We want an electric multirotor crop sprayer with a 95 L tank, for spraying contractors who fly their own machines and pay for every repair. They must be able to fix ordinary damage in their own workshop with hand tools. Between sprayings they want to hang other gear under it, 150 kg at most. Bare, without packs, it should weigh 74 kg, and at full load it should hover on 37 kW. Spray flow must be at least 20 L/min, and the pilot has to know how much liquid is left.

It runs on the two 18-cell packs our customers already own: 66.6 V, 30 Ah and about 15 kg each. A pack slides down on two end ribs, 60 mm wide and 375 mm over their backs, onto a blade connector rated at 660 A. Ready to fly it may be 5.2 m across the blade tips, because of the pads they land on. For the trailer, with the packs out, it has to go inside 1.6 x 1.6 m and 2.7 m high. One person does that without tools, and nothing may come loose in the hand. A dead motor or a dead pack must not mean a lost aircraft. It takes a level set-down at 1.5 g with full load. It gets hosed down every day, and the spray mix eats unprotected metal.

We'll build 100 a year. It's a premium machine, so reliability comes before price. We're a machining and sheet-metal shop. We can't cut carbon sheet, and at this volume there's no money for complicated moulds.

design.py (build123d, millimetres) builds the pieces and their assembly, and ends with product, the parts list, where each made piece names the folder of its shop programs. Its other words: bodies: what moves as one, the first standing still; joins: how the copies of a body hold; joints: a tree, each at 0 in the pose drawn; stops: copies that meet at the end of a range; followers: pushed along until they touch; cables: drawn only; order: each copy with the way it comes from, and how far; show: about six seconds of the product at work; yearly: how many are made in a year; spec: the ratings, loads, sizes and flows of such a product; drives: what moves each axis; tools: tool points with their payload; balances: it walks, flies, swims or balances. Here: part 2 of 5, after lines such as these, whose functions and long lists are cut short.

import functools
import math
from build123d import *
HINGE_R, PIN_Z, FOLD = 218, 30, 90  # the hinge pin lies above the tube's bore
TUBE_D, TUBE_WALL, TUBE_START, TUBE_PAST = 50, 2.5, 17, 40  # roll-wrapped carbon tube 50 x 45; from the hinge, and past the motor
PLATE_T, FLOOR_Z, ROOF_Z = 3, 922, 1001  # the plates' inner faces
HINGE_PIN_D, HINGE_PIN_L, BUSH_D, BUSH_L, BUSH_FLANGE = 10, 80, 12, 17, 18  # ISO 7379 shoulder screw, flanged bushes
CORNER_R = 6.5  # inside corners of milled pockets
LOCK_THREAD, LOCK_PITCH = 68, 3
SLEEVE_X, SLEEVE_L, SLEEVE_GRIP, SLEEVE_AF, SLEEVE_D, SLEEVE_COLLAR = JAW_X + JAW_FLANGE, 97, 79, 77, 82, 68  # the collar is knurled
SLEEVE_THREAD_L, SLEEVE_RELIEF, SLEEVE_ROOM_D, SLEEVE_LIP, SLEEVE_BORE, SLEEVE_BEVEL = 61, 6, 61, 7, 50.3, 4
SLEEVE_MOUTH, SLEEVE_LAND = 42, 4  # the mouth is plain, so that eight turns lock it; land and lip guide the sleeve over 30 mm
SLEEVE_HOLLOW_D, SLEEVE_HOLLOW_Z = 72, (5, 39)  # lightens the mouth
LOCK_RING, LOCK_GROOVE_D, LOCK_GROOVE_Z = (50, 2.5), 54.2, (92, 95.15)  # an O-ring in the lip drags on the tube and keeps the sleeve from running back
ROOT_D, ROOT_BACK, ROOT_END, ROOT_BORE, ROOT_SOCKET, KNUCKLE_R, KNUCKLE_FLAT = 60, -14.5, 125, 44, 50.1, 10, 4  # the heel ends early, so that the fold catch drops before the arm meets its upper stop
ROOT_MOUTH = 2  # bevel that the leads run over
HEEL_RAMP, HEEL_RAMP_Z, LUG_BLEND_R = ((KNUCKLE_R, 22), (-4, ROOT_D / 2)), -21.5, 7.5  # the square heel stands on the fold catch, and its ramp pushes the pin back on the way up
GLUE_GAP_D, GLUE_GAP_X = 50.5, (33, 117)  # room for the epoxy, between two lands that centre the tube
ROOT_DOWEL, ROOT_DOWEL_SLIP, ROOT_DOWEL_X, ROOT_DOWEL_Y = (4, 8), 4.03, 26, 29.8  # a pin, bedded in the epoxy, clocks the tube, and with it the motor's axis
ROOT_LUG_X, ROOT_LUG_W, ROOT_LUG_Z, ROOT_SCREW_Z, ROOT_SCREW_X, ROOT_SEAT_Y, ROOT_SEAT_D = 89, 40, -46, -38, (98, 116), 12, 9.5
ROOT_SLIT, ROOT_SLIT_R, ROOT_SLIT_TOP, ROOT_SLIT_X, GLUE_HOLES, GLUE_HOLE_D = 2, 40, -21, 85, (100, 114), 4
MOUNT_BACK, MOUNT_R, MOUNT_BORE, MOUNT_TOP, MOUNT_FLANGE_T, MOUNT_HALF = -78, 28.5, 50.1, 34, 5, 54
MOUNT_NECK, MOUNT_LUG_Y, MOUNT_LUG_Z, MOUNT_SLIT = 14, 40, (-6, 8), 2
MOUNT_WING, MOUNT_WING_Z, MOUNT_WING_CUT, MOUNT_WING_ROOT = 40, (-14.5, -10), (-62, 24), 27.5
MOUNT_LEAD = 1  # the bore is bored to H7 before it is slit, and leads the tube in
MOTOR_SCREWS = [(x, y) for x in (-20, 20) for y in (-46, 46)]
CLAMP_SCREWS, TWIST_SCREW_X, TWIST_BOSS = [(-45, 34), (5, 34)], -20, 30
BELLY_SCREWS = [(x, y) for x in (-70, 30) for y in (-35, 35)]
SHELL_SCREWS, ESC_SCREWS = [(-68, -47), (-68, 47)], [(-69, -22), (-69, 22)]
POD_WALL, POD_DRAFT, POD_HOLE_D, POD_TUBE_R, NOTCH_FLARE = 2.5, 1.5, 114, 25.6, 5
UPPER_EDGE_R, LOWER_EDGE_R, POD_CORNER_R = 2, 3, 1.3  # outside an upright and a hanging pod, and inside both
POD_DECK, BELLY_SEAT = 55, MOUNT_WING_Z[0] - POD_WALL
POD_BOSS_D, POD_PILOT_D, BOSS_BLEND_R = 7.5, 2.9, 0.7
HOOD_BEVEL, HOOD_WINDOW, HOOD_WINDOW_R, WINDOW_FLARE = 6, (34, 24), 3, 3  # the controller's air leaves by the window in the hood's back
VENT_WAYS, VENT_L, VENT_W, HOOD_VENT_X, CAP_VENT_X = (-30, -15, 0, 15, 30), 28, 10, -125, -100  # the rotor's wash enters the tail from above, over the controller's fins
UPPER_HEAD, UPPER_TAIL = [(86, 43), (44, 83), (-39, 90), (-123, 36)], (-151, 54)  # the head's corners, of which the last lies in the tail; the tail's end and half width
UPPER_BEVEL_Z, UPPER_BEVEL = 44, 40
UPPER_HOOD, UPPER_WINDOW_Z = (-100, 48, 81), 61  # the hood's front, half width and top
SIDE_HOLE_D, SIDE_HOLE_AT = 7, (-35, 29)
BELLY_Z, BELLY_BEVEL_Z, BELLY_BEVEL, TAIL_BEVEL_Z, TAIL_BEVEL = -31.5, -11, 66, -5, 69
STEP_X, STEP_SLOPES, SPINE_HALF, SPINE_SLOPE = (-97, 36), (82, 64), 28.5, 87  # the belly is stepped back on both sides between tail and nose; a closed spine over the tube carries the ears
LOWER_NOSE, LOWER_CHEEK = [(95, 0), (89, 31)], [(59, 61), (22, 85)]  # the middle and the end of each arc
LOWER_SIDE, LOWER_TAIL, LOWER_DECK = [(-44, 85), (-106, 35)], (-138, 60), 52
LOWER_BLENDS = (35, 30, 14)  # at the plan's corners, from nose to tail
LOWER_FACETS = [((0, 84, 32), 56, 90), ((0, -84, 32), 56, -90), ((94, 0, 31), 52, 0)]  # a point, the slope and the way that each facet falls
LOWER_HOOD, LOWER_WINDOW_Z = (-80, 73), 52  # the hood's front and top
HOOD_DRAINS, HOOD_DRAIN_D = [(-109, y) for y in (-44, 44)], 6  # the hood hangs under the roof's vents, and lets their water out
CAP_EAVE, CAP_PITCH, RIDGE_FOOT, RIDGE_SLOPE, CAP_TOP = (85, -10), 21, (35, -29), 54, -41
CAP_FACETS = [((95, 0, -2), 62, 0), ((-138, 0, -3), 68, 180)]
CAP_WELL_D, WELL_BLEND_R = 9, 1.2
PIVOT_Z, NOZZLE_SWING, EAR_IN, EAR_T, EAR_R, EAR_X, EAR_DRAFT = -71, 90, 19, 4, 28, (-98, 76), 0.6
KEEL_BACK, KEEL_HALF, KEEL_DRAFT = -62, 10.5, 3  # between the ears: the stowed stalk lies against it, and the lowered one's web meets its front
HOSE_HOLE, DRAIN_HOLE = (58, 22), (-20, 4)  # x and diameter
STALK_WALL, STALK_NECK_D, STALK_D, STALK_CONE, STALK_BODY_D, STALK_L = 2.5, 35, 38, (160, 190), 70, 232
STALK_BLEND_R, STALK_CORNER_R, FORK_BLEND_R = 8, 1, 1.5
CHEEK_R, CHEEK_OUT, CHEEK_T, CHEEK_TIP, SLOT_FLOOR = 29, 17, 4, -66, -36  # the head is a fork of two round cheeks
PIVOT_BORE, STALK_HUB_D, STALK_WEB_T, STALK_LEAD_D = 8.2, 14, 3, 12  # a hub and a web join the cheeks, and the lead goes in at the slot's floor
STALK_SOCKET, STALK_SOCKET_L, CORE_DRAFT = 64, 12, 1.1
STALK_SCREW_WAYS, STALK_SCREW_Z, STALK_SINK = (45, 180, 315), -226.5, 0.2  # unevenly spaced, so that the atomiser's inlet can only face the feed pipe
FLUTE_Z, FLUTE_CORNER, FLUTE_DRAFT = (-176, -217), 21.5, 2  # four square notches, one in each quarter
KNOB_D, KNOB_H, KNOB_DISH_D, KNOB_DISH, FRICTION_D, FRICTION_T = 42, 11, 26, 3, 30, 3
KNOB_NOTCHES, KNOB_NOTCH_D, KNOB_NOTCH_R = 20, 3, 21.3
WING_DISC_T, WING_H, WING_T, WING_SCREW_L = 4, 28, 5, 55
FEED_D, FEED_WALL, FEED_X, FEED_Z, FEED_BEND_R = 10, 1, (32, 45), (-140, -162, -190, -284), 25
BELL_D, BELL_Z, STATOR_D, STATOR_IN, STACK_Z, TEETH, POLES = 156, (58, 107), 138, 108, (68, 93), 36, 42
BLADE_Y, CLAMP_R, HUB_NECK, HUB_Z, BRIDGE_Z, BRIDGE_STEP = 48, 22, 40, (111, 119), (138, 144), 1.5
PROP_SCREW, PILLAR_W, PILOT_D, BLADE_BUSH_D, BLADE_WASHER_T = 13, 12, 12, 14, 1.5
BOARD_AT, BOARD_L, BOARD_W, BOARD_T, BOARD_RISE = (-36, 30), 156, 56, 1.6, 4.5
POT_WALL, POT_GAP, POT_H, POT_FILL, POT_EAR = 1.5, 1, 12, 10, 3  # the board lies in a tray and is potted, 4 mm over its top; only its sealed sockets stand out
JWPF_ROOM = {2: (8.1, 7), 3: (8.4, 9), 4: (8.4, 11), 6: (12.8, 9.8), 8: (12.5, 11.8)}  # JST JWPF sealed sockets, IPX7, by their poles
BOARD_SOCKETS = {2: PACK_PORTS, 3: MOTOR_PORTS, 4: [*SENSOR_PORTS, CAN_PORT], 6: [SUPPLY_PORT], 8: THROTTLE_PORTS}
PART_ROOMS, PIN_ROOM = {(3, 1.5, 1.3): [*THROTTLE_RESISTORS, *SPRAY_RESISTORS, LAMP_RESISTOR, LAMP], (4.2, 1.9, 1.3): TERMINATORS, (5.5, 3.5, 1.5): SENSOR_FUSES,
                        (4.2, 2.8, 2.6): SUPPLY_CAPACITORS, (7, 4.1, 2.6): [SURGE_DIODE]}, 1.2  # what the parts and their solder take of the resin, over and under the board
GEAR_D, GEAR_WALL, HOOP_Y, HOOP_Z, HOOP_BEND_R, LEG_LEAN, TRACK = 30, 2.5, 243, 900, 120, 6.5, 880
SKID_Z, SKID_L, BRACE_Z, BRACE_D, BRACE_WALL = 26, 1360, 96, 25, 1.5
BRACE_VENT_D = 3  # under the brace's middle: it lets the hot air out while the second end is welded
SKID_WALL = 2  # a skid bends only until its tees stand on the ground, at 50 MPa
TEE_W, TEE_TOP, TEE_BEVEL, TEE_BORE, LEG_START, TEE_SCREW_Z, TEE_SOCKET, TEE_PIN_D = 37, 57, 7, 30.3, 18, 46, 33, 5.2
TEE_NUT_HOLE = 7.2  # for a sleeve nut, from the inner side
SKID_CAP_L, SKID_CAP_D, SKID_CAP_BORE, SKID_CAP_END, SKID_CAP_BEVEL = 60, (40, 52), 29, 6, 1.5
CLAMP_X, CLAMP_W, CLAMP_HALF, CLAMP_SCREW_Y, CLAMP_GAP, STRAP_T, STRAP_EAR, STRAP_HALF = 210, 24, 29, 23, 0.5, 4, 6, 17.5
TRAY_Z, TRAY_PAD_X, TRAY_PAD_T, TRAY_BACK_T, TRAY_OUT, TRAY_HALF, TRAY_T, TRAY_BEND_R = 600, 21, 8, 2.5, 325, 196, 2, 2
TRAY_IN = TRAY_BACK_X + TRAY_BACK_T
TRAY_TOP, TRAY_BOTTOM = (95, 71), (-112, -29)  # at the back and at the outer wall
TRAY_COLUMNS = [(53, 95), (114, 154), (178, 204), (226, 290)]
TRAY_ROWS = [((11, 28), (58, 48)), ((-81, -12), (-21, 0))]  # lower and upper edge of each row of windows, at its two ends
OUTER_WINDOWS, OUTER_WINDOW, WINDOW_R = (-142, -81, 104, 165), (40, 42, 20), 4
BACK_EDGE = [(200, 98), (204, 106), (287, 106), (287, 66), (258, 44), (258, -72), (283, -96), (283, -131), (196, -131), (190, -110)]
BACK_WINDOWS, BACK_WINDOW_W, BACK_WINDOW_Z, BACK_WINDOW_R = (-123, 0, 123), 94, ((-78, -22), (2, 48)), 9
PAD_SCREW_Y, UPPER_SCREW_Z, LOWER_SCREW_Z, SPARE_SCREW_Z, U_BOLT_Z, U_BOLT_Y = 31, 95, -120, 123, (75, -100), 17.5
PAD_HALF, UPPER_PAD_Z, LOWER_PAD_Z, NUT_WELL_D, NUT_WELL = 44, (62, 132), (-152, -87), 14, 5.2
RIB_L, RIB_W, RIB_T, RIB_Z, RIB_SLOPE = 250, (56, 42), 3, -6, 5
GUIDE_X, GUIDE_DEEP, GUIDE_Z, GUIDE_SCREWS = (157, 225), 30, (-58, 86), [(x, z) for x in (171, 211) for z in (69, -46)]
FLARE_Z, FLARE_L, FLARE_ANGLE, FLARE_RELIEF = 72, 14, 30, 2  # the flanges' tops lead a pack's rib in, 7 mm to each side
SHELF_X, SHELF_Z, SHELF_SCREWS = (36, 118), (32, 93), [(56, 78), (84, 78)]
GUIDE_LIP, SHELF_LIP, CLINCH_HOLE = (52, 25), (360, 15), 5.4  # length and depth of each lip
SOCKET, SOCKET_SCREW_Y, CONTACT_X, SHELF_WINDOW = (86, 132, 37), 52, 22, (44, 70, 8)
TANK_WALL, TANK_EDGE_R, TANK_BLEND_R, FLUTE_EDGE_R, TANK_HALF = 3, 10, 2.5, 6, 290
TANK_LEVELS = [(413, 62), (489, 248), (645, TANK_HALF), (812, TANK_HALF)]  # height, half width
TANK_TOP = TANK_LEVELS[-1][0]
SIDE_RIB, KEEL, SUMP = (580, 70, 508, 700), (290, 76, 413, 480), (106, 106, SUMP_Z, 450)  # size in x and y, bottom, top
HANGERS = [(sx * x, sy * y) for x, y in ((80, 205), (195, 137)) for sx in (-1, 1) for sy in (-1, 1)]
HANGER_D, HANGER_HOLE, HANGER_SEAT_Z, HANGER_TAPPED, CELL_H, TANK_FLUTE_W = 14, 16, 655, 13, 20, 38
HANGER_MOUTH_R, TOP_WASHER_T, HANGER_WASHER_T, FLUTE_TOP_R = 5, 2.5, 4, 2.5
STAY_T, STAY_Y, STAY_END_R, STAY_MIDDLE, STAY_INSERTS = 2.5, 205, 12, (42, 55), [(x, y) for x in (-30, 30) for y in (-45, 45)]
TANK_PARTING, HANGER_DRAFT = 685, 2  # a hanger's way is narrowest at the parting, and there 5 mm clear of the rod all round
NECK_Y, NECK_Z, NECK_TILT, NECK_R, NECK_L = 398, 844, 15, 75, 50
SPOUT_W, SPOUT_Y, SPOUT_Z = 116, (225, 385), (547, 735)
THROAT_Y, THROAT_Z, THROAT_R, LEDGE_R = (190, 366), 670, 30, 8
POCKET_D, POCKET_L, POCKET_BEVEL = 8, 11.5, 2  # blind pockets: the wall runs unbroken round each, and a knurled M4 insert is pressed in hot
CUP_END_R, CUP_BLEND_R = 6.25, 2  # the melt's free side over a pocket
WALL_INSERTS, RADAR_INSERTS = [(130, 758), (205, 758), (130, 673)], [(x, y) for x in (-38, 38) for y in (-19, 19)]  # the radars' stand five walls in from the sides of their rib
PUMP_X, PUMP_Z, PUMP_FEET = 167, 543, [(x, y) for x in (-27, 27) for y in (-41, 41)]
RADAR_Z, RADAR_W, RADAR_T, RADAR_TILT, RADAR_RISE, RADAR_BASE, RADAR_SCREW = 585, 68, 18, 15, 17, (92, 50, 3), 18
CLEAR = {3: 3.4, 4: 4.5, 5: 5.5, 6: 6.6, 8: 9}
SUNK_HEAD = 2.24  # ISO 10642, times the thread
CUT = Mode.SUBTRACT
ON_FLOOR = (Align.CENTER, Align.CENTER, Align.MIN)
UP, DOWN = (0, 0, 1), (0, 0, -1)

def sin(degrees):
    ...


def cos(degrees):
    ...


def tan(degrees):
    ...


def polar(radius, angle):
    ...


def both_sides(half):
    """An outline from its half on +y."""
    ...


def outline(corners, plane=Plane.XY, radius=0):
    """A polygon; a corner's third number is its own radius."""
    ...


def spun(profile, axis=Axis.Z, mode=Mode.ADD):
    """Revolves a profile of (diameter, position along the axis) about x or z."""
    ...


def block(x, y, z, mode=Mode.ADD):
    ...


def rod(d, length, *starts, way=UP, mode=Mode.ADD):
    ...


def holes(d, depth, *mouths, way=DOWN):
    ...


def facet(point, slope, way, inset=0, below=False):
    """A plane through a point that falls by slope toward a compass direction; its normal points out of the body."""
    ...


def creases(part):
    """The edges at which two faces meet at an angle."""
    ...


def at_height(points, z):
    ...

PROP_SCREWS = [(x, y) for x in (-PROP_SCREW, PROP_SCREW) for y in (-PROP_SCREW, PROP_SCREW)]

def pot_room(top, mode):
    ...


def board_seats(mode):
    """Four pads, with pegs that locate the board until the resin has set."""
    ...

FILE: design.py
def make_potting():
    """The resin as it has set round the board, its parts and its sockets."""
    top = BOARD_RISE + BOARD_T
    with BuildPart() as resin:
        pot_room(POT_FILL, Mode.ADD)
        board_seats(CUT)
        block((-BOARD_L / 2, BOARD_L / 2), (-BOARD_W / 2, BOARD_W / 2), (BOARD_RISE, top), CUT)
        for poles, ports in BOARD_SOCKETS.items():
            with Locations(*at_height(ports, BOARD_RISE - PIN_ROOM)):
                Box(*JWPF_ROOM[poles], POT_FILL, align=ON_FLOOR, mode=CUT)
        for room, places in PART_ROOMS.items():
            with Locations(*at_height(places, top)):
                Box(*room, align=ON_FLOOR, mode=CUT)
    return resin.part


# ---------------------------------------------------------------- Arm

KNUCKLE = [(side * x, z) for side in (1, -1) for x, z in [(KNUCKLE_R, 0), (KNUCKLE_R, PIN_Z + KNUCKLE_FLAT), (KNUCKLE_FLAT, PIN_Z + KNUCKLE_R)][::side]]
ROOT_INSIDE = [(ROOT_BORE + 2 * ROOT_MOUTH, ROOT_BACK), (ROOT_BORE, ROOT_BACK + ROOT_MOUTH), (ROOT_BORE, TUBE_START), (ROOT_SOCKET, TUBE_START), (ROOT_SOCKET, ROOT_END - 1), (ROOT_SOCKET + 2, ROOT_END)]


def lug_section():
    """The root's round with its clamp lug."""
    with BuildSketch(Plane.YZ.offset(ROOT_LUG_X)) as section:
        Circle(ROOT_D / 2)
        Rectangle(ROOT_LUG_W, -ROOT_LUG_Z, align=(Align.CENTER, Align.MAX))
        fillet(section.vertices().filter_by_position(Axis.Y, -ROOT_D / 2, -1), LUG_BLEND_R)
    return section.sketch


def make_root():
    half = ROOT_D / 2
    with BuildPart() as root:
        rod(ROOT_D, ROOT_END - ROOT_BACK, (ROOT_BACK, 0, 0), way=(1, 0, 0))
        extrude(outline(KNUCKLE, Plane.XZ), half, both=True)
        extrude(lug_section(), ROOT_END - ROOT_LUG_X, dir=(1, 0, 0))
        block((ROOT_BACK, KNUCKLE_R), (0, half), (-half, 0))  # the heel
        extrude(outline([*HEEL_RAMP, (KNUCKLE_R, half)], Plane.XY.offset(-half)), half + HEEL_RAMP_Z, dir=UP, mode=CUT)
        spun([(0, ROOT_BACK), *ROOT_INSIDE, (0, ROOT_END)], Axis.X, CUT)
        holes(GLUE_GAP_D, GLUE_GAP_X[1] - GLUE_GAP_X[0], (GLUE_GAP_X[0], 0, 0), way=(1, 0, 0))
        holes(ROOT_DOWEL_SLIP, half, (ROOT_DOWEL_X, half, 0), way=(0, -1, 0))
        holes(BUSH_D, ROOT_D, (0, half, PIN_Z), way=(0, -1, 0))
        with BuildSketch(Plane.XZ):
            with Locations((ROOT_SLIT_X + 40, ROOT_SLIT_TOP - ROOT_SLIT_R)):
                SlotCenterToCenter(80, 2 * ROOT_SLIT_R)
        extrude(amount=ROOT_SLIT / 2, both=True, mode=CUT)
        for x in ROOT_SCREW_X:
            holes(ROOT_SEAT_D, ROOT_LUG_W / 2 - ROOT_SEAT_Y, (x, ROOT_LUG_W / 2, ROOT_SCREW_Z), way=(0, -1, 0))
            holes(CLEAR[5], ROOT_SEAT_Y, (x, ROOT_SEAT_Y, ROOT_SCREW_Z), way=(0, -1, 0))
            holes(5, ROOT_LUG_W / 2, (x, 0, ROOT_SCREW_Z), way=(0, -1, 0))
        holes(GLUE_HOLE_D, ROOT_D, *[(x, half, 0) for x in GLUE_HOLES], way=(0, -1, 0))  # the epoxy goes in here
    return root.part


SLEEVE_OUTSIDE = [(SLEEVE_D - 2 * SLEEVE_BEVEL, 0), (SLEEVE_D, SLEEVE_BEVEL), (SLEEVE_D, SLEEVE_GRIP - SLEEVE_BEVEL), (SLEEVE_D - 2 * SLEEVE_BEVEL, SLEEVE_GRIP),
                  (SLEEVE_COLLAR, SLEEVE_GRIP), (SLEEVE_COLLAR, SLEEVE_L - 2), (SLEEVE_COLLAR - 4, SLEEVE_L)]


SLEEVE_ROOM = (SLEEVE_THREAD_L + SLEEVE_RELIEF + SLEEVE_LAND, SLEEVE_L - SLEEVE_LIP)


def make_sleeve():
    relief = SLEEVE_THREAD_L + SLEEVE_RELIEF
    with BuildPart() as sleeve:
        spun([(LOCK_THREAD, SLEEVE_MOUTH), (LOCK_THREAD + 0.4, SLEEVE_MOUTH), (LOCK_THREAD + 0.4, 0), *SLEEVE_OUTSIDE, (SLEEVE_BORE, SLEEVE_L),
              (SLEEVE_BORE, relief), (LOCK_THREAD + 0.4, relief), (LOCK_THREAD + 0.4, SLEEVE_THREAD_L), (LOCK_THREAD, SLEEVE_THREAD_L)])
        holes(LOCK_GROOVE_D, LOCK_GROOVE_Z[1] - LOCK_GROOVE_Z[0], (0, 0, LOCK_GROOVE_Z[1]))
        holes(SLEEVE_HOLLOW_D, SLEEVE_HOLLOW_Z[1] - SLEEVE_HOLLOW_Z[0], (0, 0, SLEEVE_HOLLOW_Z[1]))
        holes(SLEEVE_ROOM_D, SLEEVE_ROOM[1] - SLEEVE_ROOM[0], (0, 0, SLEEVE_ROOM[1]))
        with BuildSketch():
            RegularPolygon(SLEEVE_AF / 2, 8, major_radius=False, rotation=22.5)
        extrude(amount=SLEEVE_L, mode=Mode.INTERSECT)
    return sleeve.part


@functools.cache
def mount_section():
    """The extruded section: a slit ring, a flange for the motor, and wings for the belly cover."""
    with BuildSketch(Plane.YZ.offset(MOUNT_BACK)) as section:
        Circle(MOUNT_R)
        for (y0, y1), (z0, z1) in [((-MOUNT_HALF, MOUNT_HALF), (MOUNT_TOP - MOUNT_FLANGE_T, MOUNT_TOP)), ((-MOUNT_NECK, MOUNT_NECK), (0, MOUNT_TOP)),
                                   ((-MOUNT_WING, MOUNT_WING), MOUNT_WING_Z), ((0, MOUNT_LUG_Y), MOUNT_LUG_Z), ((-TWIST_BOSS, 0), (-5, 5))]:
            with Locations((y0, z0)):
                Rectangle(y1 - y0, z1 - z0, align=Align.MIN)
        Circle(MOUNT_BORE / 2, mode=CUT)
        Rectangle(MOUNT_HALF, MOUNT_SLIT, align=(Align.MIN, Align.CENTER), mode=CUT)
    return section.sketch


MOUNT_FLANGE_CUT = [(-58, 70), (-58, 24, CORNER_R), (-32, 24, CORNER_R), (-32, 70)]
MOUNT_WING_GAP = [(MOUNT_WING_CUT[0], 50), *((x, MOUNT_WING_ROOT, CORNER_R) for x in MOUNT_WING_CUT), (MOUNT_WING_CUT[1], 50)]
MOUNT_WING_T = MOUNT_WING_Z[1] - MOUNT_WING_Z[0]


def make_motor_mount():
    with BuildPart() as mount:
        extrude(mount_section(), TUBE_PAST - MOUNT_BACK, dir=(1, 0, 0))
        spun([(0, MOUNT_BACK), (MOUNT_BORE + 2 * MOUNT_LEAD, MOUNT_BACK), (MOUNT_BORE - 2 * MOUNT_LEAD, MOUNT_BACK + 2 * MOUNT_LEAD), (0, MOUNT_BACK + 2 * MOUNT_LEAD)], Axis.X, CUT)
        for side in (-1, 1):
            extrude(outline([(x, side * y, *r) for x, y, *r in MOUNT_FLANGE_CUT], Plane.XY.offset(MOUNT_TOP)), MOUNT_FLANGE_T, dir=DOWN, mode=CUT)
            extrude(outline([(x, side * y, *r) for x, y, *r in MOUNT_WING_GAP], Plane.XY.offset(MOUNT_WING_Z[0])), MOUNT_WING_T, dir=UP, mode=CUT)
        for d, places in ((CLEAR[6], MOTOR_SCREWS), (4, SHELL_SCREWS), (4, ESC_SCREWS)):
            holes(d, MOUNT_FLANGE_T, *at_height(places, MOUNT_TOP))
        holes(4, MOUNT_WING_T, *at_height(BELLY_SCREWS, MOUNT_WING_Z[0]), way=UP)
        holes(CLEAR[5], -MOUNT_LUG_Z[0], *at_height(CLAMP_SCREWS, 0))
        holes(5, MOUNT_LUG_Z[1], *at_height(CLAMP_SCREWS, 0), way=UP)
        holes(4, 8, (TWIST_SCREW_X, -TWIST_BOSS, 0), way=(0, 1, 0))  # this screw's tip keys the tube
    return mount.part


STEEP = 90 - POD_DRAFT


def trim(facets, inset, below=False):
    for point, slope, way in facets:
        split(bisect_by=facet(point, slope, way, inset, below), keep=Keep.BOTTOM)


def sides(corners, z, slope):
    """A facet along each side of a plan that runs from +y at the nose round the tail."""
    return [((x0, y0, z), slope, math.degrees(math.atan2(y1 - y0, x1 - x0)) - 90) for (x0, y0), (x1, y1) in zip(corners, corners[1:] + corners[:1])]


def oblong(back, front, half):
    return both_sides([(front, half), (back, half)])


def faceted(facets, foot, top, inset, below=False):
    """A convex solid that stands on the height foot, or hangs below it, and ends in a flat top."""
    with BuildPart() as solid:
        block((-200, 200), (-200, 200), (foot, top + (inset if below else -inset)))
        trim(facets, inset, below)
    return solid.part


def round_off(body, inset, radius):
    """Rounds every crease of a pod's half but its rim."""
    fillet(creases(body.part).filter_by(lambda edge: abs((edge @ 0.5).Z) > 0.01), POD_CORNER_R if inset else radius)


def hood(back, front, half, top, inset):
    plan = oblong(back, front, half)
    return faceted(sides(plan, 0, STEEP) + sides(plan, top - HOOD_BEVEL, 45), 0, top, inset)


def hood_window(back, z):
    """The window in a hood's back, which widens outward."""
    with BuildSketch(Plane.YZ.offset(back + 2 * POD_WALL)) as window, Locations((0, z)):
        RectangleRounded(*HOOD_WINDOW, HOOD_WINDOW_R)
    return extrude(window.sketch, 40, dir=(-1, 0, 0), taper=-WINDOW_FLARE, mode=Mode.PRIVATE)


def tube_notch(back, way):
    """Half of the tube's hole in the tail, flared toward the rim."""
    y, z = polar(POD_TUBE_R, NOTCH_FLARE)
    rim = POD_TUBE_R / cos(NOTCH_FLARE)
    with BuildSketch(Plane.YZ.offset(back + 16)) as notch:
        with BuildLine():
            ThreePointArc((y, way * z), (0, way * POD_TUBE_R), (-y, way * z))
            Polyline((-y, way * z), (-rim, 0), (rim, 0), (y, way * z))
        make_face()
    return extrude(notch.sketch, 50, dir=(-1, 0, 0), mode=Mode.PRIVATE)

def vents(x, ways, z):
    with BuildSketch(Plane.XY.offset(z)) as slots:
        with Locations(*[(x, y) for y in ways]):
            SlotOverall(VENT_L, VENT_W)
    extrude(slots.sketch, POD_WALL, both=True, mode=CUT)


UPPER_BACK, UPPER_HALF = UPPER_TAIL
UPPER_PLANS = both_sides(UPPER_HEAD), oblong(UPPER_BACK, 0, UPPER_HALF)
LOWER_BACK, LOWER_HALF = LOWER_TAIL


@functools.cache
def upper_body(inset):
    """An upright pod's shell as a solid, or, inset by the wall, the room in it."""
    head, tail = UPPER_PLANS
    with BuildPart() as body:
        add(faceted(sides(head, 0, STEEP) + sides(head, UPPER_BEVEL_Z, UPPER_BEVEL), 0, POD_DECK, inset))
        add(faceted(sides(tail, 0, STEEP) + sides(tail, UPPER_BEVEL_Z, UPPER_BEVEL)[::2], 0, POD_DECK, inset))
        add(hood(UPPER_BACK, *UPPER_HOOD, inset))
        round_off(body, inset, UPPER_EDGE_R)
    return body.part


def lower_walls(height, inset):
    """A hanging pod's plan, drawn up with its draft."""
    (tip, nose), (cheek, side) = LOWER_NOSE, LOWER_CHEEK
    with BuildPart() as walls:
        with BuildSketch() as head:
            with BuildLine():
                ThreePointArc(nose, cheek, side)
                Polyline(side, *LOWER_SIDE, (LOWER_SIDE[-1][0], 0))
                mirror(about=Plane.XZ)
                ThreePointArc((nose[0], -nose[1]), tip, nose)
            make_face()
            for (x, _), radius in zip((nose, side, LOWER_SIDE[0]), LOWER_BLENDS):
                fillet(head.vertices().filter_by_position(Axis.X, x - 0.01, x + 0.01), radius)
            if inset:
                offset(amount=-inset, kind=Kind.INTERSECTION)
        extrude(amount=height + 1, taper=POD_DRAFT)
        split(bisect_by=Plane.XY.offset(height), keep=Keep.BOTTOM)
        add(faceted(sides(oblong(LOWER_BACK, 0, LOWER_HALF), 0, STEEP), 0, height + inset, inset))
    return walls.part


@functools.cache
def lower_body(inset):
    """A hanging pod's shell as a solid, or the room in it."""
    front, top = LOWER_HOOD
    with BuildPart() as body:
        add(lower_walls(LOWER_DECK - inset, inset))
        trim(LOWER_FACETS, inset)
        add(hood(LOWER_BACK, front, LOWER_HALF, top, inset))
        round_off(body, inset, LOWER_EDGE_R)
    return body.part


def pod_shell(body, deck, back, window_z):
    height = deck - POD_WALL - MOUNT_TOP
    with BuildPart() as shell:
        add(body(0))
        add([body(POD_WALL), tube_notch(back, 1), hood_window(back, window_z)], mode=CUT)
        with Locations(*at_height(SHELL_SCREWS, MOUNT_TOP)):
            Cone(POD_BOSS_D / 2, POD_BOSS_D / 2 + height * tan(1), height + 0.5, align=ON_FLOOR)
            fillet(shell.edges(Select.LAST).filter_by(GeomType.CIRCLE).group_by(Axis.Z)[-1], BOSS_BLEND_R)
            Cone(POD_PILOT_D / 2, POD_PILOT_D / 2 - height * tan(0.6), height, align=ON_FLOOR, mode=CUT)
        holes(POD_HOLE_D, POD_WALL, (0, 0, deck))
    return shell.part


def blank_upper_shell():
    with BuildPart() as shell:
        add(pod_shell(upper_body, POD_DECK, UPPER_BACK, UPPER_WINDOW_Z))
        vents(HOOD_VENT_X, VENT_WAYS, UPPER_HOOD[-1] - POD_WALL / 2)
    return shell.part


SIDE_HOLES = {side: (SIDE_HOLE_AT[0], side * UPPER_HEAD[2][1], SIDE_HOLE_AT[1]) for side in (-1, 1)}


def make_upper_shell():
    with BuildPart() as shell:
        add(blank_upper_shell())
        for side, mouth in SIDE_HOLES.items():
            holes(SIDE_HOLE_D, 8, mouth, way=(0, -side, 0))
    return shell.part


def make_lower_shell():
    with BuildPart() as shell:
        add(pod_shell(lower_body, LOWER_DECK, LOWER_BACK, LOWER_WINDOW_Z))
        holes(HOOD_DRAIN_D, POD_WALL, *at_height(HOOD_DRAINS, LOWER_HOOD[-1]))
    return shell.part


@functools.cache
def cap_body(inset):
    """The cap of a hanging pod as a solid, or the room in it, with the wells of its screws."""
    def slopes(y, z, slope):
        return [((0, side * y, z), slope, side * 90) for side in (-1, 1)]
    roof, ridge = (faceted(slopes(*edge, slope), 0, CAP_TOP, inset, below=True) for edge, slope in ((CAP_EAVE, CAP_PITCH), (RIDGE_FOOT, RIDGE_SLOPE)))
    well = CAP_WELL_D / 2 + 0.8 * inset
    with BuildPart() as body:
        add(lower_walls(1 - CAP_TOP, inset).mirror(Plane.XY))
        add(roof + ridge, mode=Mode.INTERSECT)
        trim(CAP_FACETS, inset, below=True)
        round_off(body, inset, LOWER_EDGE_R)
        with Locations(*[Plane((x, y, BELLY_SEAT + inset), z_dir=DOWN) for x, y in BELLY_SCREWS]):
            Cone(well, well + 30 * tan(2), 30, align=ON_FLOOR, mode=CUT)
        if inset:
            fillet(creases(body.part).filter_by_position(Axis.Z, CAP_TOP, BELLY_SEAT + inset - 0.5), WELL_BLEND_R)
    return body.part


def make_pod_cap():
    with BuildPart() as cap:
        add(cap_body(0))
        add([cap_body(POD_WALL), tube_notch(LOWER_BACK, -1)], mode=CUT)
        holes(CLEAR[4], POD_WALL, *at_height(BELLY_SCREWS, BELLY_SEAT), way=UP)
        vents(CAP_VENT_X, VENT_WAYS[1:-1], CAP_TOP + POD_WALL / 2)
    return cap.part


KEEL_Z = PIVOT_Z + STALK_NECK_D / 2 + (STALK_D - STALK_NECK_D) / 2 * (KEEL_BACK - SLOT_FLOOR) / (-STALK_CONE[0] - SLOT_FLOOR)


@functools.cache
def belly_body(inset):
    """An upright pod's belly as a solid, or the room in it: deep at nose and tail and along the tube, stepped back on both sides."""
    head, tail = UPPER_PLANS
    flanks = [side for side in sides(head, BELLY_BEVEL_Z, BELLY_BEVEL) if cos(side[2]) < 0.5]
    tail_bevels = [*sides(tail, BELLY_BEVEL_Z, BELLY_BEVEL)[::2], ((UPPER_BACK, 0, TAIL_BEVEL_Z), TAIL_BEVEL, 180)]
    risers = [((x, 0, BELLY_SEAT), slope, way) for x, slope, way in zip(STEP_X, STEP_SLOPES, (180, 0))]
    keel = sides(oblong(KEEL_BACK, -STALK_WEB_T / 2, KEEL_HALF), PIVOT_Z + CHEEK_R, 90 - KEEL_DRAFT)
    with BuildPart() as body:
        add(faceted(sides(head, 0, STEEP) + flanks, 0, BELLY_Z, inset, below=True))
        add(faceted(sides(tail, 0, STEEP) + tail_bevels, 0, BELLY_Z, inset, below=True))
        for side in (-1, 1):
            add(faceted([*risers, ((0, side * SPINE_HALF, BELLY_SEAT), SPINE_SLOPE, -side * 90)], 2 * BELLY_Z, BELLY_SEAT, -inset), mode=CUT)
        add(faceted(keel, BELLY_SEAT, KEEL_Z, inset, below=True))
        round_off(body, inset, UPPER_EDGE_R)
    return body.part


@functools.cache
def ears():
    drop = BELLY_Z - PIVOT_Z + EAR_R
    lean, inner, outer, foot = drop * tan(EAR_DRAFT), EAR_IN, EAR_IN + EAR_T, POD_CORNER_R + 0.5
    section = [(inner - foot, BELLY_Z + 1), (inner - foot, BELLY_Z), (inner, BELLY_Z, POD_CORNER_R), (inner + lean, BELLY_Z - drop),
               (outer - lean, BELLY_Z - drop), (outer, BELLY_Z, POD_CORNER_R), (outer + foot, BELLY_Z), (outer + foot, BELLY_Z + 1)]
    with BuildPart() as pair:
        extrude(outline(section, Plane.YZ), 100, both=True)
        with BuildSketch(Plane.XZ):
            ends = [(x, BELLY_Z) for x in EAR_X]
            ways = [math.degrees(math.atan2(z - PIVOT_Z, x) + turn * math.acos(EAR_R / math.hypot(x, z - PIVOT_Z))) for (x, z), turn in zip(ends, (1, -1))]
            back, front = ((EAR_R * cos(way), PIVOT_Z + EAR_R * sin(way)) for way in ways)
            with BuildLine():
                Polyline(back, *ends, front)
                ThreePointArc(back, (0, PIVOT_Z - EAR_R), front)
            make_face()
        extrude(amount=2 * outer, both=True, mode=Mode.INTERSECT)
        mirror(about=Plane.XZ)
    return pair.part


def blank_bracket():
    """The nozzle bracket as moulded: the pod's belly with its keel and two ears."""
    with BuildPart() as bracket:
        add([belly_body(0), ears()])
        add([belly_body(POD_WALL), tube_notch(UPPER_BACK, -1)], mode=CUT)
        holes(CLEAR[4], POD_WALL, *at_height(BELLY_SCREWS, BELLY_SEAT), way=UP)
        for (x, d), z in ((HOSE_HOLE, BELLY_Z), (DRAIN_HOLE, KEEL_Z)):
            holes(d, POD_WALL, (x, 0, z), way=UP)
    return bracket.part


def make_nozzle_bracket():
    with BuildPart() as bracket:
        add(blank_bracket())
        holes(PIVOT_BORE, 60, (0, 30, PIVOT_Z), way=(0, -1, 0))
    return bracket.part


STALK_SCREWS = [Plane((*polar(STALK_BODY_D / 2, way), STALK_SCREW_Z), z_dir=(*polar(1, way), 0)) for way in STALK_SCREW_WAYS]


@functools.cache
def stalk_room():
    """The stalk's hollow, which narrows all the way from the atomiser's socket to the lead's hole; it runs on past the slot's floor."""
    def socket(z):
        return STALK_SOCKET / 2 + (STALK_SOCKET_L - STALK_L - z) * tan(CORE_DRAFT), z
    stem, floor, flute_end = STALK_D / 2 - STALK_WALL, SLOT_FLOOR - STALK_WALL, FLUTE_Z[1] - STALK_WALL
    neck, lead = stem - (STALK_CONE[0] + floor) * tan(CORE_DRAFT), STALK_LEAD_D / 2
    profile = [(0, -STALK_L), socket(-STALK_L), (*socket(-STALK_CONE[1]), STALK_BLEND_R), (stem, -STALK_CONE[0] - 0.6, STALK_BLEND_R), (neck, floor, STALK_CORNER_R),
               (lead, floor), (lead - 0.25, SLOT_FLOOR + 5), (0, SLOT_FLOOR + 5)]
    with BuildPart() as room:
        revolve(outline(profile, Plane.XZ), Axis.Z)
        with BuildSketch(Plane.XY.offset(flute_end)), GridLocations(*[2 * (FLUTE_CORNER - STALK_WALL) + 20] * 2, 2, 2):
            RectangleRounded(20, 20, STALK_WALL)
        extrude(amount=-STALK_CONE[0] - flute_end, taper=-CORE_DRAFT, mode=CUT)
        fillet(creases(room.part).filter_by_position(Axis.Z, flute_end + 1, -STALK_CONE[0]), STALK_CORNER_R)
    return room.part


@functools.cache
def stalk_body():
    lean, touch = CHEEK_R * tan(EAR_DRAFT), math.degrees(math.asin(CHEEK_R / CHEEK_TIP))
    inner, (x, z) = CHEEK_OUT - CHEEK_T, polar(CHEEK_R, touch)
    wedge = [(0, inner), (CHEEK_R, inner + lean), (CHEEK_R, CHEEK_OUT - lean), (0, CHEEK_OUT), (-CHEEK_R, CHEEK_OUT - lean), (-CHEEK_R, inner + lean)]
    with BuildPart() as cheeks:
        extrude(outline(wedge), -CHEEK_TIP, both=True)
        with BuildSketch(Plane.XZ):
            Circle(CHEEK_R)
            Polygon((x, z), (-x, z), (0, CHEEK_TIP), align=None)
        extrude(amount=CHEEK_OUT, both=True, mode=Mode.INTERSECT)
        mirror(about=Plane.XZ)

    def spool(half):
        """One side of what joins the cheeks, blended into both."""
        foot, root = half + FORK_BLEND_R + 0.3, inner + lean / 2
        return [(foot, -inner - 1), (foot, -root), (half, -root, FORK_BLEND_R), (half, root, FORK_BLEND_R), (foot, root), (foot, inner + 1)]
    with BuildPart() as web:
        flank = spool(STALK_WEB_T / 2)
        extrude(outline([*flank, *((-x, *rest) for x, *rest in flank[::-1])]), CHEEK_R, dir=UP)
        trim([((0, 0, CHEEK_R - 0.2), FLUTE_DRAFT, way) for way in (0, 180)], 0)
    body = STALK_BODY_D / 2
    profile = [(0, SLOT_FLOOR), (STALK_NECK_D / 2, SLOT_FLOOR), (STALK_D / 2, -STALK_CONE[0], STALK_BLEND_R), (body, -STALK_CONE[1], STALK_BLEND_R),
               (body, 1 - STALK_L), (body - 1, -STALK_L), (0, -STALK_L)]
    with BuildPart() as stalk:
        revolve(outline(profile, Plane.XZ), Axis.Z)
        trim([((0, 0, SLOT_FLOOR), FLUTE_DRAFT, way) for way in (0, 180)], 0)
        for side in (-1, 1):
            with BuildSketch(Plane.YZ.offset(side * FLUTE_CORNER)), Locations(*[(y * (FLUTE_CORNER + 10), sum(FLUTE_Z) / 2) for y in (-1, 1)]):
                Rectangle(20, FLUTE_Z[0] - FLUTE_Z[1])
            notches = extrude(amount=side * 10, taper=-FLUTE_DRAFT, mode=Mode.PRIVATE)
            add([notch.fillet(STALK_CORNER_R, notch.edges()) for notch in notches.solids()], mode=CUT)
        add(cheeks.part)
        revolve(outline([(0, -inner - 1), *spool(STALK_HUB_D / 2), (0, inner + 1)]), Axis.Y)
        add(web.part)
    return stalk.part


def make_stalk():
    with BuildPart() as stalk:
        add(stalk_body())
        add(stalk_room(), mode=CUT)
        holes(PIVOT_BORE, 2 * CHEEK_OUT, (0, CHEEK_OUT, 0), way=(0, -1, 0))
        with Locations(*STALK_SCREWS):
            CounterSinkHole(CLEAR[3] / 2, 1.5 * SUNK_HEAD + STALK_SINK, depth=6, counter_sink_angle=90)
    return stalk.part


def make_wing_screw():
    """Its collar bears on z = 0."""
    with BuildPart() as screw:
        spun([*shank(8, WING_SCREW_L), (8, 0), (KNOB_D, 0), (KNOB_D, WING_DISC_T / 2), (KNOB_D / 2, WING_DISC_T), (0, WING_DISC_T)])
        half = KNOB_D / 2 - 1
        extrude(outline([(-half, 1), (half, 1), (half, WING_H, 3), (-half, WING_H, 3)], Plane.YZ), WING_T / 2, both=True)
    return screw.part


KNOB_OUTSIDE = [(KNOB_D, 0), (KNOB_D, KNOB_H - 3), (KNOB_D - 6, KNOB_H)]


def make_nozzle_knob():
    with BuildPart() as knob:
        spun([(8, 0), *KNOB_OUTSIDE, (KNOB_DISH_D, KNOB_H), (KNOB_DISH_D, KNOB_H - KNOB_DISH), (8, KNOB_H - KNOB_DISH)])
        with PolarLocations(KNOB_NOTCH_R, KNOB_NOTCHES):
            Cylinder(KNOB_NOTCH_D / 2, KNOB_H, align=ON_FLOOR, mode=CUT)
    return knob.part


def bent_tube(corners, radius, d, wall):
    """A tube along a polyline in the xz plane, with one bend radius."""
    with BuildPart() as tube:
        with BuildLine() as path:
            FilletPolyline(*corners, radius=radius)
        with BuildSketch(Plane(corners[0], z_dir=Vector(corners[1]) - Vector(corners[0]))):
            Circle(d / 2)
            Circle(d / 2 - wall, mode=CUT)
        sweep(path=path.wire())
    return tube.part


FEED_PATH = [(FEED_X[k // 2], 0, z) for k, z in enumerate(FEED_Z)]


def make_feed_pipe():
    return bent_tube(FEED_PATH, FEED_BEND_R, FEED_D, FEED_WALL)


def clamp_plan(z):
    with BuildSketch(Plane.XY.offset(z)) as plan:
        SlotCenterToCenter(2 * BLADE_Y, 2 * CLAMP_R, rotation=90)
    return plan.sketch


def make_blade_hub():
    with BuildPart() as hub:
        extrude(clamp_plan(HUB_Z[0]), HUB_Z[1] - HUB_Z[0])
        with BuildSketch(Plane.XY.offset(BELL_Z[1])):
            RectangleRounded(HUB_NECK, HUB_NECK, HUB_NECK / 2 - PROP_SCREW)
        extrude(amount=HUB_Z[0] - BELL_Z[1])
        with BuildSketch(Plane.XY.offset(HUB_Z[1])):
            with Locations((0, -PROP_SCREW), (0, PROP_SCREW)):
                SlotCenterToCenter(2 * PROP_SCREW, PILLAR_W)
        extrude(amount=BRIDGE_Z[0] - HUB_Z[1])
        holes(CLEAR[6], BRIDGE_Z[0] - BELL_Z[1], *at_height(PROP_SCREWS, BRIDGE_Z[0]))
        holes(8, HUB_Z[1] - HUB_Z[0], (0, -BLADE_Y, HUB_Z[1]), (0, BLADE_Y, HUB_Z[1]))
        holes(PILOT_D, HUB_Z[1] - BELL_Z[1], (0, 0, HUB_Z[1]))
    return hub.part


def make_blade_bridge():
    waist = BRIDGE_Z[1] - BRIDGE_STEP
    with BuildPart() as bridge:
        extrude(clamp_plan(BRIDGE_Z[0]), waist - BRIDGE_Z[0])
        rod(2 * CLAMP_R - 4, BRIDGE_STEP, (0, -BLADE_Y, waist), (0, BLADE_Y, waist))
        with Locations(*at_height(PROP_SCREWS, waist)):
            CounterSinkHole(CLEAR[6] / 2, 3 * SUNK_HEAD, counter_sink_angle=90)
        with Locations((0, -BLADE_Y, BRIDGE_Z[1]), (0, BLADE_Y, BRIDGE_Z[1])):
            CounterSinkHole(PIVOT_BORE / 2, 4 * SUNK_HEAD, counter_sink_angle=90)
        holes(PILOT_D, 6, (0, 0, waist))
    return bridge.part


def make_blade_bush():
    length = BRIDGE_Z[0] - HUB_Z[1]
    with BuildPart() as bush:
        rod(BLADE_BUSH_D, length, (0, 0, 0))
        chamfer(bush.edges().filter_by(GeomType.CIRCLE), 0.3)
        holes(PIVOT_BORE, length, (0, 0, length))
    return bush.part


# ---------------------------------------------------------------- Landing gear

LEG_WAY = Vector(-sin(LEG_LEAN), 0, cos(LEG_LEAN))  # up the right leg


def on_leg(length, side=1):
    """The point of a leg's axis so far above the skid's."""
    x, _, z = Vector(TRACK / 2, 0, SKID_Z) + LEG_WAY * length
    return Vector(side * x, 0, z)


def leg_length(z):
    return (z - SKID_Z) / cos(LEG_LEAN)


HOOP_PATH = [on_leg(LEG_START, -1), on_leg(leg_length(HOOP_Z), -1), on_leg(leg_length(HOOP_Z)), on_leg(LEG_START)]


def make_hoop():
    tube = bent_tube(HOOP_PATH, HOOP_BEND_R, GEAR_D, GEAR_WALL)
    with BuildPart() as hoop:
        add(tube)
        for side in (-1, 1):
            way = Vector(side * cos(LEG_LEAN), 0, sin(LEG_LEAN))
            holes(TEE_PIN_D, GEAR_D, on_leg(TEE_SCREW_Z, side), way=way)
            holes(TEE_NUT_HOLE, GEAR_D, on_leg(TEE_SCREW_Z, side), way=-way)
    return hoop.part


BRACE_HALF = on_leg(leg_length(BRACE_Z)).X - 5


def make_brace():
    with BuildPart() as brace:
        spun([(BRACE_D - 2 * BRACE_WALL, -BRACE_HALF), (BRACE_D, -BRACE_HALF), (BRACE_D, BRACE_HALF), (BRACE_D - 2 * BRACE_WALL, BRACE_HALF)], Axis.X)
        for side in (-1, 1):
            holes(GEAR_D, 100, on_leg(20, side) - Vector(0, 0, BRACE_Z), way=(side * LEG_WAY.X, 0, LEG_WAY.Z))
        holes(BRACE_VENT_D, BRACE_D, (0, 0, 0))
    return brace.part


SKID_TUBE_HALF = SKID_L / 2 - SKID_CAP_END


def make_skid():
    with BuildPart() as skid:
        rod(GEAR_D, 2 * SKID_TUBE_HALF, (0, -SKID_TUBE_HALF, 0), way=(0, 1, 0))
        holes(GEAR_D - 2 * SKID_WALL, SKID_L, (0, -SKID_L / 2, 0), way=(0, 1, 0))
        for d, side in ((TEE_PIN_D, 1), (TEE_NUT_HOLE, -1)):
            holes(d, GEAR_D, (0, -HOOP_Y, 0), (0, HOOP_Y, 0), way=(side, 0, 0))
    return skid.part


def make_tee():
    half = TEE_W / 2
    with BuildPart() as tee:
        rod(TEE_W, TEE_W, (0, -half, 0), way=(0, 1, 0))
        block((-half, half), (-half, half), (0, TEE_TOP - TEE_SOCKET))
        with BuildSketch(Plane.XY.offset(TEE_TOP - TEE_SOCKET)) as socket:
            Rectangle(TEE_W, TEE_W)
            chamfer(socket.vertices(), TEE_BEVEL)
        extrude(amount=TEE_SOCKET)
        holes(TEE_BORE, TEE_W, (0, -half, 0), way=(0, 1, 0))
        holes(TEE_BORE, TEE_TOP - LEG_START, (0, 0, TEE_TOP))
        for d, side in ((TEE_PIN_D, 1), (TEE_NUT_HOLE, -1)):
            holes(d, half + 1, (0, 0, 0), (0, 0, TEE_SCREW_Z), way=(side, 0, 0))
    return tee.part


def make_skid_cap():
    with BuildPart() as cap:
        spun([(0, SKID_CAP_L), (SKID_CAP_D[1] - 2 * SKID_CAP_BEVEL, SKID_CAP_L), (SKID_CAP_D[1], SKID_CAP_L - SKID_CAP_BEVEL), (SKID_CAP_D[0], 0), (SKID_CAP_BORE, 0),
              (SKID_CAP_BORE, SKID_CAP_L - SKID_CAP_END), (0, SKID_CAP_L - SKID_CAP_END)])
    return cap.part


SADDLE_TOP = FLOOR_Z - PLATE_T - HOOP_Z


def make_hoop_saddle():
    with BuildPart() as saddle:
        extrude(outline([(-CLAMP_HALF, CLAMP_GAP), (CLAMP_HALF, CLAMP_GAP), (CLAMP_HALF, SADDLE_TOP), (-CLAMP_HALF, SADDLE_TOP)], Plane.YZ, 1), CLAMP_W / 2, both=True)
        holes(GEAR_D, CLAMP_W, (-CLAMP_W / 2, 0, 0), way=(1, 0, 0))
        holes(5, SADDLE_TOP, (0, -CLAMP_SCREW_Y, SADDLE_TOP), (0, CLAMP_SCREW_Y, SADDLE_TOP))
    return saddle.part


def make_hoop_strap():
    bottom = -GEAR_D / 2 - STRAP_T
    with BuildPart() as strap:
        corners = [(-CLAMP_GAP, CLAMP_HALF, 1), (-CLAMP_GAP - STRAP_EAR, CLAMP_HALF, 1), (-CLAMP_GAP - STRAP_EAR, STRAP_HALF, 0), (-12, STRAP_HALF, 4), (bottom, 8, 8)]
        extrude(outline([(y, z, r) for z, y, r in both_sides(corners)], Plane.YZ), CLAMP_W / 2, both=True)
        holes(GEAR_D, CLAMP_W, (-CLAMP_W / 2, 0, 0), way=(1, 0, 0))
        holes(CLEAR[5], STRAP_EAR, (0, -CLAMP_SCREW_Y, -CLAMP_GAP), (0, CLAMP_SCREW_Y, -CLAMP_GAP))
    return strap.part


# ---------------------------------------------------------------- Battery trays

def between(ends, x, span):
    return ends[0] + (ends[1] - ends[0]) * (x - span[0]) / (span[1] - span[0])


TRAY_CORNER = TRAY_T + TRAY_BEND_R
TRAY_BEND_X = TRAY_OUT - TRAY_CORNER


def tray_flank():
    """A side wall in (x, z), up to the bend."""
    span = (TRAY_COLUMNS[0][0], TRAY_COLUMNS[-1][1])
    with BuildSketch() as flank:
        add(outline([(TRAY_IN, TRAY_BOTTOM[0]), (TRAY_BEND_X, TRAY_BOTTOM[1]), (TRAY_BEND_X, TRAY_TOP[1]), (TRAY_IN, TRAY_TOP[0])]))
        for lower, upper in TRAY_ROWS:
            for x0, x1 in TRAY_COLUMNS:
                add(outline([(x, between(edge, x, span)) for x, edge in ((x0, lower), (x1, lower), (x1, upper), (x0, upper))], radius=WINDOW_R), mode=CUT)
        with Locations(*GUIDE_SCREWS, *SHELF_SCREWS):
            Circle(CLEAR[4] / 2, mode=CUT)
    return flank.sketch


def channel(width, depth, plane):
    """The section of a sheet bent to a U that opens toward -y; its back's outside lies on y = 0."""
    half = width / 2
    return outline([(-half, -depth), (-half, 0, TRAY_CORNER), (half, 0, TRAY_CORNER), (half, -depth), (half - TRAY_T, -depth),
                    (half - TRAY_T, -TRAY_T, TRAY_BEND_R), (TRAY_T - half, -TRAY_T, TRAY_BEND_R), (TRAY_T - half, -depth)], plane)


def make_tray_frame():
    flank = tray_flank()
    with BuildPart() as frame:
        front = Plane((TRAY_OUT, 0, TRAY_BOTTOM[1]), x_dir=(0, -1, 0), z_dir=UP)
        extrude(channel(2 * TRAY_HALF, TRAY_OUT - TRAY_BEND_X + 1, front), TRAY_TOP[1] - TRAY_BOTTOM[1], dir=UP)
        for y in (TRAY_HALF, TRAY_T - TRAY_HALF):
            extrude(Plane.XZ.offset(-y) * flank, TRAY_T, dir=(0, -1, 0))
        with BuildSketch(Plane.YZ.offset(TRAY_OUT)):
            with Locations(*[(y, OUTER_WINDOW[2]) for y in OUTER_WINDOWS]):
                RectangleRounded(*OUTER_WINDOW[:2], WINDOW_R)
        extrude(amount=-TRAY_T, mode=CUT)
    return frame.part


PAD_SCREWS = [(side * HOOP_Y + dy, z) for side in (-1, 1) for dy in (-PAD_SCREW_Y, PAD_SCREW_Y) for z in (UPPER_SCREW_Z, LOWER_SCREW_Z)]


def make_tray_back():
    """Lies flat: x runs along the tray, y up the leg."""
    with BuildPart() as back:
        with BuildSketch():
            add(outline([*BACK_EDGE, *((-y, z) for y, z in reversed(BACK_EDGE))], radius=3))
            for z0, z1 in BACK_WINDOW_Z:
                with Locations(*[(y, (z0 + z1) / 2) for y in BACK_WINDOWS]):
                    RectangleRounded(BACK_WINDOW_W, z1 - z0, BACK_WINDOW_R, mode=CUT)
            with Locations(*PAD_SCREWS):
                Circle(CLEAR[5] / 2, mode=CUT)
            with Locations(*[(y + dy, z) for y in (-HOOP_Y, HOOP_Y) for dy in (-U_BOLT_Y, U_BOLT_Y) for z in U_BOLT_Z]):
                Circle(NUT_WELL_D / 2, mode=CUT)
        extrude(amount=TRAY_BACK_T)
    return back.part


def make_tray_rib():
    with BuildPart() as rib:
        extrude(outline([(0, 0), (RIB_L, 0), (RIB_L, RIB_W[1], 4), (0, RIB_W[0])]), RIB_T, dir=UP)
    return rib.part


def tray_pad(corners, bolt_z, screw_z):
    """The plate between a leg and the tray's back; the U-bolt's nuts sink into it."""
    with BuildPart() as pad:
        extrude(outline(corners, radius=3), TRAY_PAD_T, dir=UP)
        bolts = [(y, bolt_z, TRAY_PAD_T) for y in (-U_BOLT_Y, U_BOLT_Y)]
        holes(CLEAR[5], TRAY_PAD_T, *bolts)
        holes(NUT_WELL_D, NUT_WELL, *bolts)
        holes(5, TRAY_PAD_T, *[(y, z, TRAY_PAD_T) for y in (-PAD_SCREW_Y, PAD_SCREW_Y) for z in screw_z])
    return pad.part


def make_upper_pad():
    z0, z1 = UPPER_PAD_Z
    return tray_pad([(-PAD_HALF, z0), (PAD_HALF, z0), (PAD_HALF, z1 - 8), (PAD_HALF - 8, z1), (8 - PAD_HALF, z1), (-PAD_HALF, z1 - 8)], U_BOLT_Z[0], (UPPER_SCREW_Z, SPARE_SCREW_Z))


def make_lower_pad():
    z0, z1 = LOWER_PAD_Z
    return tray_pad([(-PAD_HALF, z1), (-PAD_HALF, z0), (0, z0 + 20), (PAD_HALF, z0), (PAD_HALF, z1)], U_BOLT_Z[1], (LOWER_SCREW_Z,))


def lip(size, plane):
    """A lip bent off a sheet's edge at x = 0, toward -y; the sheet's outside lies on y = 0."""
    length, depth = size
    section = outline([(-1, 0), (TRAY_CORNER, 0, TRAY_CORNER), (TRAY_CORNER, -depth), (TRAY_BEND_R, -depth), (TRAY_BEND_R, -TRAY_T, TRAY_BEND_R), (-1, -TRAY_T)], plane)
    extrude(section, length / 2, both=True)


def flare(side):
    """The top of a guide's flange, bent outward."""
    outer, lean = (GUIDE_X[1] - GUIDE_X[0]) / 2, tan(FLARE_ANGLE / 2)
    knee = FLARE_Z + TRAY_BEND_R * lean
    tip = Vector(outer, knee) + polar(FLARE_L + TRAY_BEND_R * lean, 90 - FLARE_ANGLE)
    back = tip + polar(TRAY_T, 180 - FLARE_ANGLE)
    corners = [(outer, FLARE_Z - 1, 0), (outer, knee, TRAY_BEND_R), (tip.X, tip.Y, 0), (back.X, back.Y, 0), (outer - TRAY_T, FLARE_Z + TRAY_CORNER * lean, TRAY_CORNER), (outer - TRAY_T, FLARE_Z - 1, 0)]
    extrude(outline([(side * x, z, r) for x, z, r in corners], Plane.XZ.offset(GUIDE_DEEP)), GUIDE_DEEP - TRAY_CORNER - FLARE_RELIEF, dir=(0, 1, 0))


def make_pack_guide():
    """The rail that a pack's rib slides in, on the tray's +y wall, and the lip that the rib stands on."""
    foot, web = GUIDE_Z[0] + TRAY_CORNER, (GUIDE_X[1] - GUIDE_X[0]) / 2 - TRAY_CORNER
    with BuildPart() as guide:
        extrude(channel(GUIDE_X[1] - GUIDE_X[0], GUIDE_DEEP, Plane((0, 0, foot))), FLARE_Z - foot, dir=UP)
        block((-web, web), (-TRAY_T, 0), (FLARE_Z, GUIDE_Z[1]))
        for side in (-1, 1):
            flare(side)
        lip(GUIDE_LIP, Plane((0, 0, foot), x_dir=DOWN, z_dir=(1, 0, 0)))
        holes(CLINCH_HOLE, TRAY_T, *[(x - sum(GUIDE_X) / 2, 0, z) for x, z in GUIDE_SCREWS], way=(0, -1, 0))
    return guide.part


SHELF_HALF = (SHELF_X[1] - SHELF_X[0]) / 2 - TRAY_CORNER

def make_socket_shelf():
    wall, middle = TRAY_HALF - TRAY_T, sum(SHELF_X) / 2
    with BuildPart() as shelf:
        extrude(channel(2 * wall, SHELF_Z[1] - SHELF_Z[0], Plane((middle, 0, SHELF_Z[1]), x_dir=(0, 1, 0), z_dir=(1, 0, 0))), SHELF_HALF, both=True)
        for side in (-1, 1):
            lip(SHELF_LIP, Plane((middle + side * SHELF_HALF, 0, SHELF_Z[1]), x_dir=(side, 0, 0), z_dir=(0, -side, 0)))
        holes(CLINCH_HOLE, 2 * wall, *[(x, wall, z) for x, z in SHELF_SCREWS], way=(0, -1, 0))
        holes(CLEAR[5], TRAY_T, (middle, -SOCKET_SCREW_Y, SHELF_Z[1]), (middle, SOCKET_SCREW_Y, SHELF_Z[1]))
        with BuildSketch(Plane.XY.offset(SHELF_Z[1])):
            with Locations((middle, 0)):
                RectangleRounded(*SHELF_WINDOW)
        extrude(amount=-TRAY_T, mode=CUT)
    return shelf.part


# ---------------------------------------------------------------- Tank

TANK_LEAN = math.degrees(math.atan((TANK_LEVELS[2][1] - TANK_LEVELS[1][1]) / (TANK_LEVELS[2][0] - TANK_LEVELS[1][0])))
NECKS = [Plane((0, end * NECK_Y, NECK_Z), x_dir=(1, 0, 0), z_dir=(0, end * sin(NECK_TILT), cos(NECK_TILT))) for end in (-1, 1)]


def on_slope(x, end):
    """The seat of a pump on the tank's sloping end wall."""
    (z0, y0), (z1, y1) = TANK_LEVELS[1:3]
    return Plane((x, end * between((y0, y1), PUMP_Z, (z0, z1)), PUMP_Z), x_dir=(1, 0, 0), z_dir=(0, end * cos(TANK_LEAN), -sin(TANK_LEAN)))


def on_wall(x, z, end, y=TANK_HALF):
    return Plane((x, end * y, z), x_dir=(end, 0, 0), z_dir=(0, end, 0))


INSERT_SEATS = [seat for end in (-1, 1) for seat in [
    *(on_wall(side * x, z, end).location for side in (-1, 1) for x, z in WALL_INSERTS),
    *(on_slope(side * PUMP_X, end).location * Pos(*foot) for side in (-1, 1) for foot in PUMP_FEET),
    *(on_wall(0, RADAR_Z, end, SPOUT_Y[1]).location * Pos(*foot) for foot in RADAR_INSERTS)]] + [Pos(x, y, TANK_TOP) for x, y in STAY_INSERTS]


def tank_rib(size, inset):
    width, length, z0, z1 = size
    with BuildPart() as rib:
        block((inset - width / 2, width / 2 - inset), (inset - length / 2, length / 2 - inset), (z0 + inset, z1))
        fillet(rib.edges(), TANK_EDGE_R - inset)
    return rib.part


def tank_spout(inset):
    """The rear spout: a tilted drum, a throat as wide that slopes down to a ledge, and an upright rib."""
    top, knee = NECKS[1].offset(-inset), NECKS[1].offset(-NECK_L)
    radius, back = NECK_R - inset, THROAT_Y[1] - inset / 2  # the sloping throat keeps its wall
    front = THROAT_Y[0] + 2 * inset
    with BuildPart() as spout:
        with BuildSketch(knee) as ring:
            RectangleRounded(2 * radius, 2 * radius, radius - 1)
        with BuildSketch(Plane((0, (front + back) / 2, THROAT_Z + inset))):
            RectangleRounded(2 * radius, back - front, THROAT_R - inset)
        loft(ruled=True)
        extrude(ring.sketch, (top.origin - knee.origin).length)
        fillet(spout.faces().sort_by_distance(top.origin)[0].edges(), TANK_EDGE_R - inset)
        fillet(spout.faces().sort_by(Axis.Z)[0].edges(), LEDGE_R - inset)
        add(tank_rib((SPOUT_W, SPOUT_Y[1] - SPOUT_Y[0], *SPOUT_Z), inset).moved(Pos(0, sum(SPOUT_Y) / 2)))
        fillet(creases(spout.part).filter_by_position(Axis.Z, 0, SPOUT_Z[1]), TANK_BLEND_R + inset)
    return spout.part


def tank_flute(x, y, inset):
    """The way up to a hanger's nut, open to the nearer wall."""
    way = 90 * round(math.degrees(math.atan2(y, x)) / 90)
    with BuildPart() as flute:
        with BuildSketch(Plane.XY.offset(HANGER_SEAT_Z + inset)):
            with Locations(Vector(x, y) + polar(75, way)):
                SlotCenterToCenter(150, TANK_FLUTE_W + 2 * inset, rotation=way)
        extrude(amount=-300)
        fillet(flute.edges().group_by(Axis.Z)[-1], FLUTE_TOP_R + inset)
    return flute.part


def hanger_way(inset):
    """Two drafted cores that meet at the parting."""
    with BuildPart() as way:
        spun([(0, HANGER_SEAT_Z), *[(HANGER_HOLE + 2 * inset + 2 * abs(z - TANK_PARTING) * tan(HANGER_DRAFT), z) for z in (HANGER_SEAT_Z, TANK_PARTING, TANK_TOP)], (0, TANK_TOP)])
    return way.part


def low_creases(tank):
    return creases(tank.part).filter_by_position(Axis.Z, 0, SIDE_RIB[3] - 15)


@functools.cache
def tank_body(inset):
    """The tank as a solid, or, inset by the wall, what it holds."""
    with BuildPart() as tank:
        block((inset - TANK_HALF, TANK_HALF - inset), (inset - TANK_HALF, TANK_HALF - inset), (TANK_LEVELS[0][0] + inset, TANK_TOP - inset))
        for (z0, half0), (z1, half1) in zip(TANK_LEVELS[:2], TANK_LEVELS[1:]):
            for way in range(0, 360, 90):
                split(bisect_by=facet((*polar(half0, way), z0), math.degrees(math.atan2(z1 - z0, half1 - half0)), way, inset, below=True), keep=Keep.BOTTOM)
        fillet(tank.edges(), TANK_EDGE_R + 2 - inset)
        skin, spout = tank.part.shell(), tank_spout(inset)
        add([spout, spout.rotate(Axis.Z, 180)])
        fillet(creases(tank.part).filter_by(lambda edge: skin.distance_to(edge @ 0.5) < 0.01), TANK_BLEND_R + inset)
        for size in (SIDE_RIB, KEEL, SUMP):
            add(tank_rib(size, inset))
            fillet(low_creases(tank), TANK_BLEND_R + inset)
        add([tank_flute(x, y, inset) for x, y in HANGERS], mode=CUT)
        fillet(low_creases(tank), FLUTE_EDGE_R - inset)
        way = hanger_way(inset)
        with Locations(*HANGERS):
            add(way, mode=CUT)
        rims = tank.edges().filter_by(GeomType.CIRCLE).filter_by(lambda edge: edge.is_closed and abs(edge.arc_center.Z - TANK_PARTING) > 1)
        mouths = rims.filter_by(lambda edge: (round(edge.arc_center.X), round(edge.arc_center.Y)) in HANGERS)
        fillet(mouths, HANGER_MOUTH_R - inset)
    return tank.part


def insert_pockets(inset):
    """The inserts' pockets, or, grown by the wall, the cups that the melt builds up over the mould's pins."""
    radius, deep = POCKET_D / 2 + inset, POCKET_L + inset
    cup = [(radius + 2 * CUP_BLEND_R, 1), (radius + 2 * CUP_BLEND_R, 0.1 - inset), (radius, -inset, CUP_BLEND_R), (radius, -deep, CUP_END_R)]
    room = [(radius, 1), (radius, POCKET_BEVEL - deep), (radius - POCKET_BEVEL, -deep)]
    with BuildPart() as pocket:
        revolve(outline([(0, 1), *(cup if inset else room), (0, -deep)], Plane.XZ), Axis.Z)
    return [seat * pocket.part for seat in INSERT_SEATS]


@functools.cache
def moulded_tank(inset):
    return tank_body(inset).cut(*insert_pockets(inset))
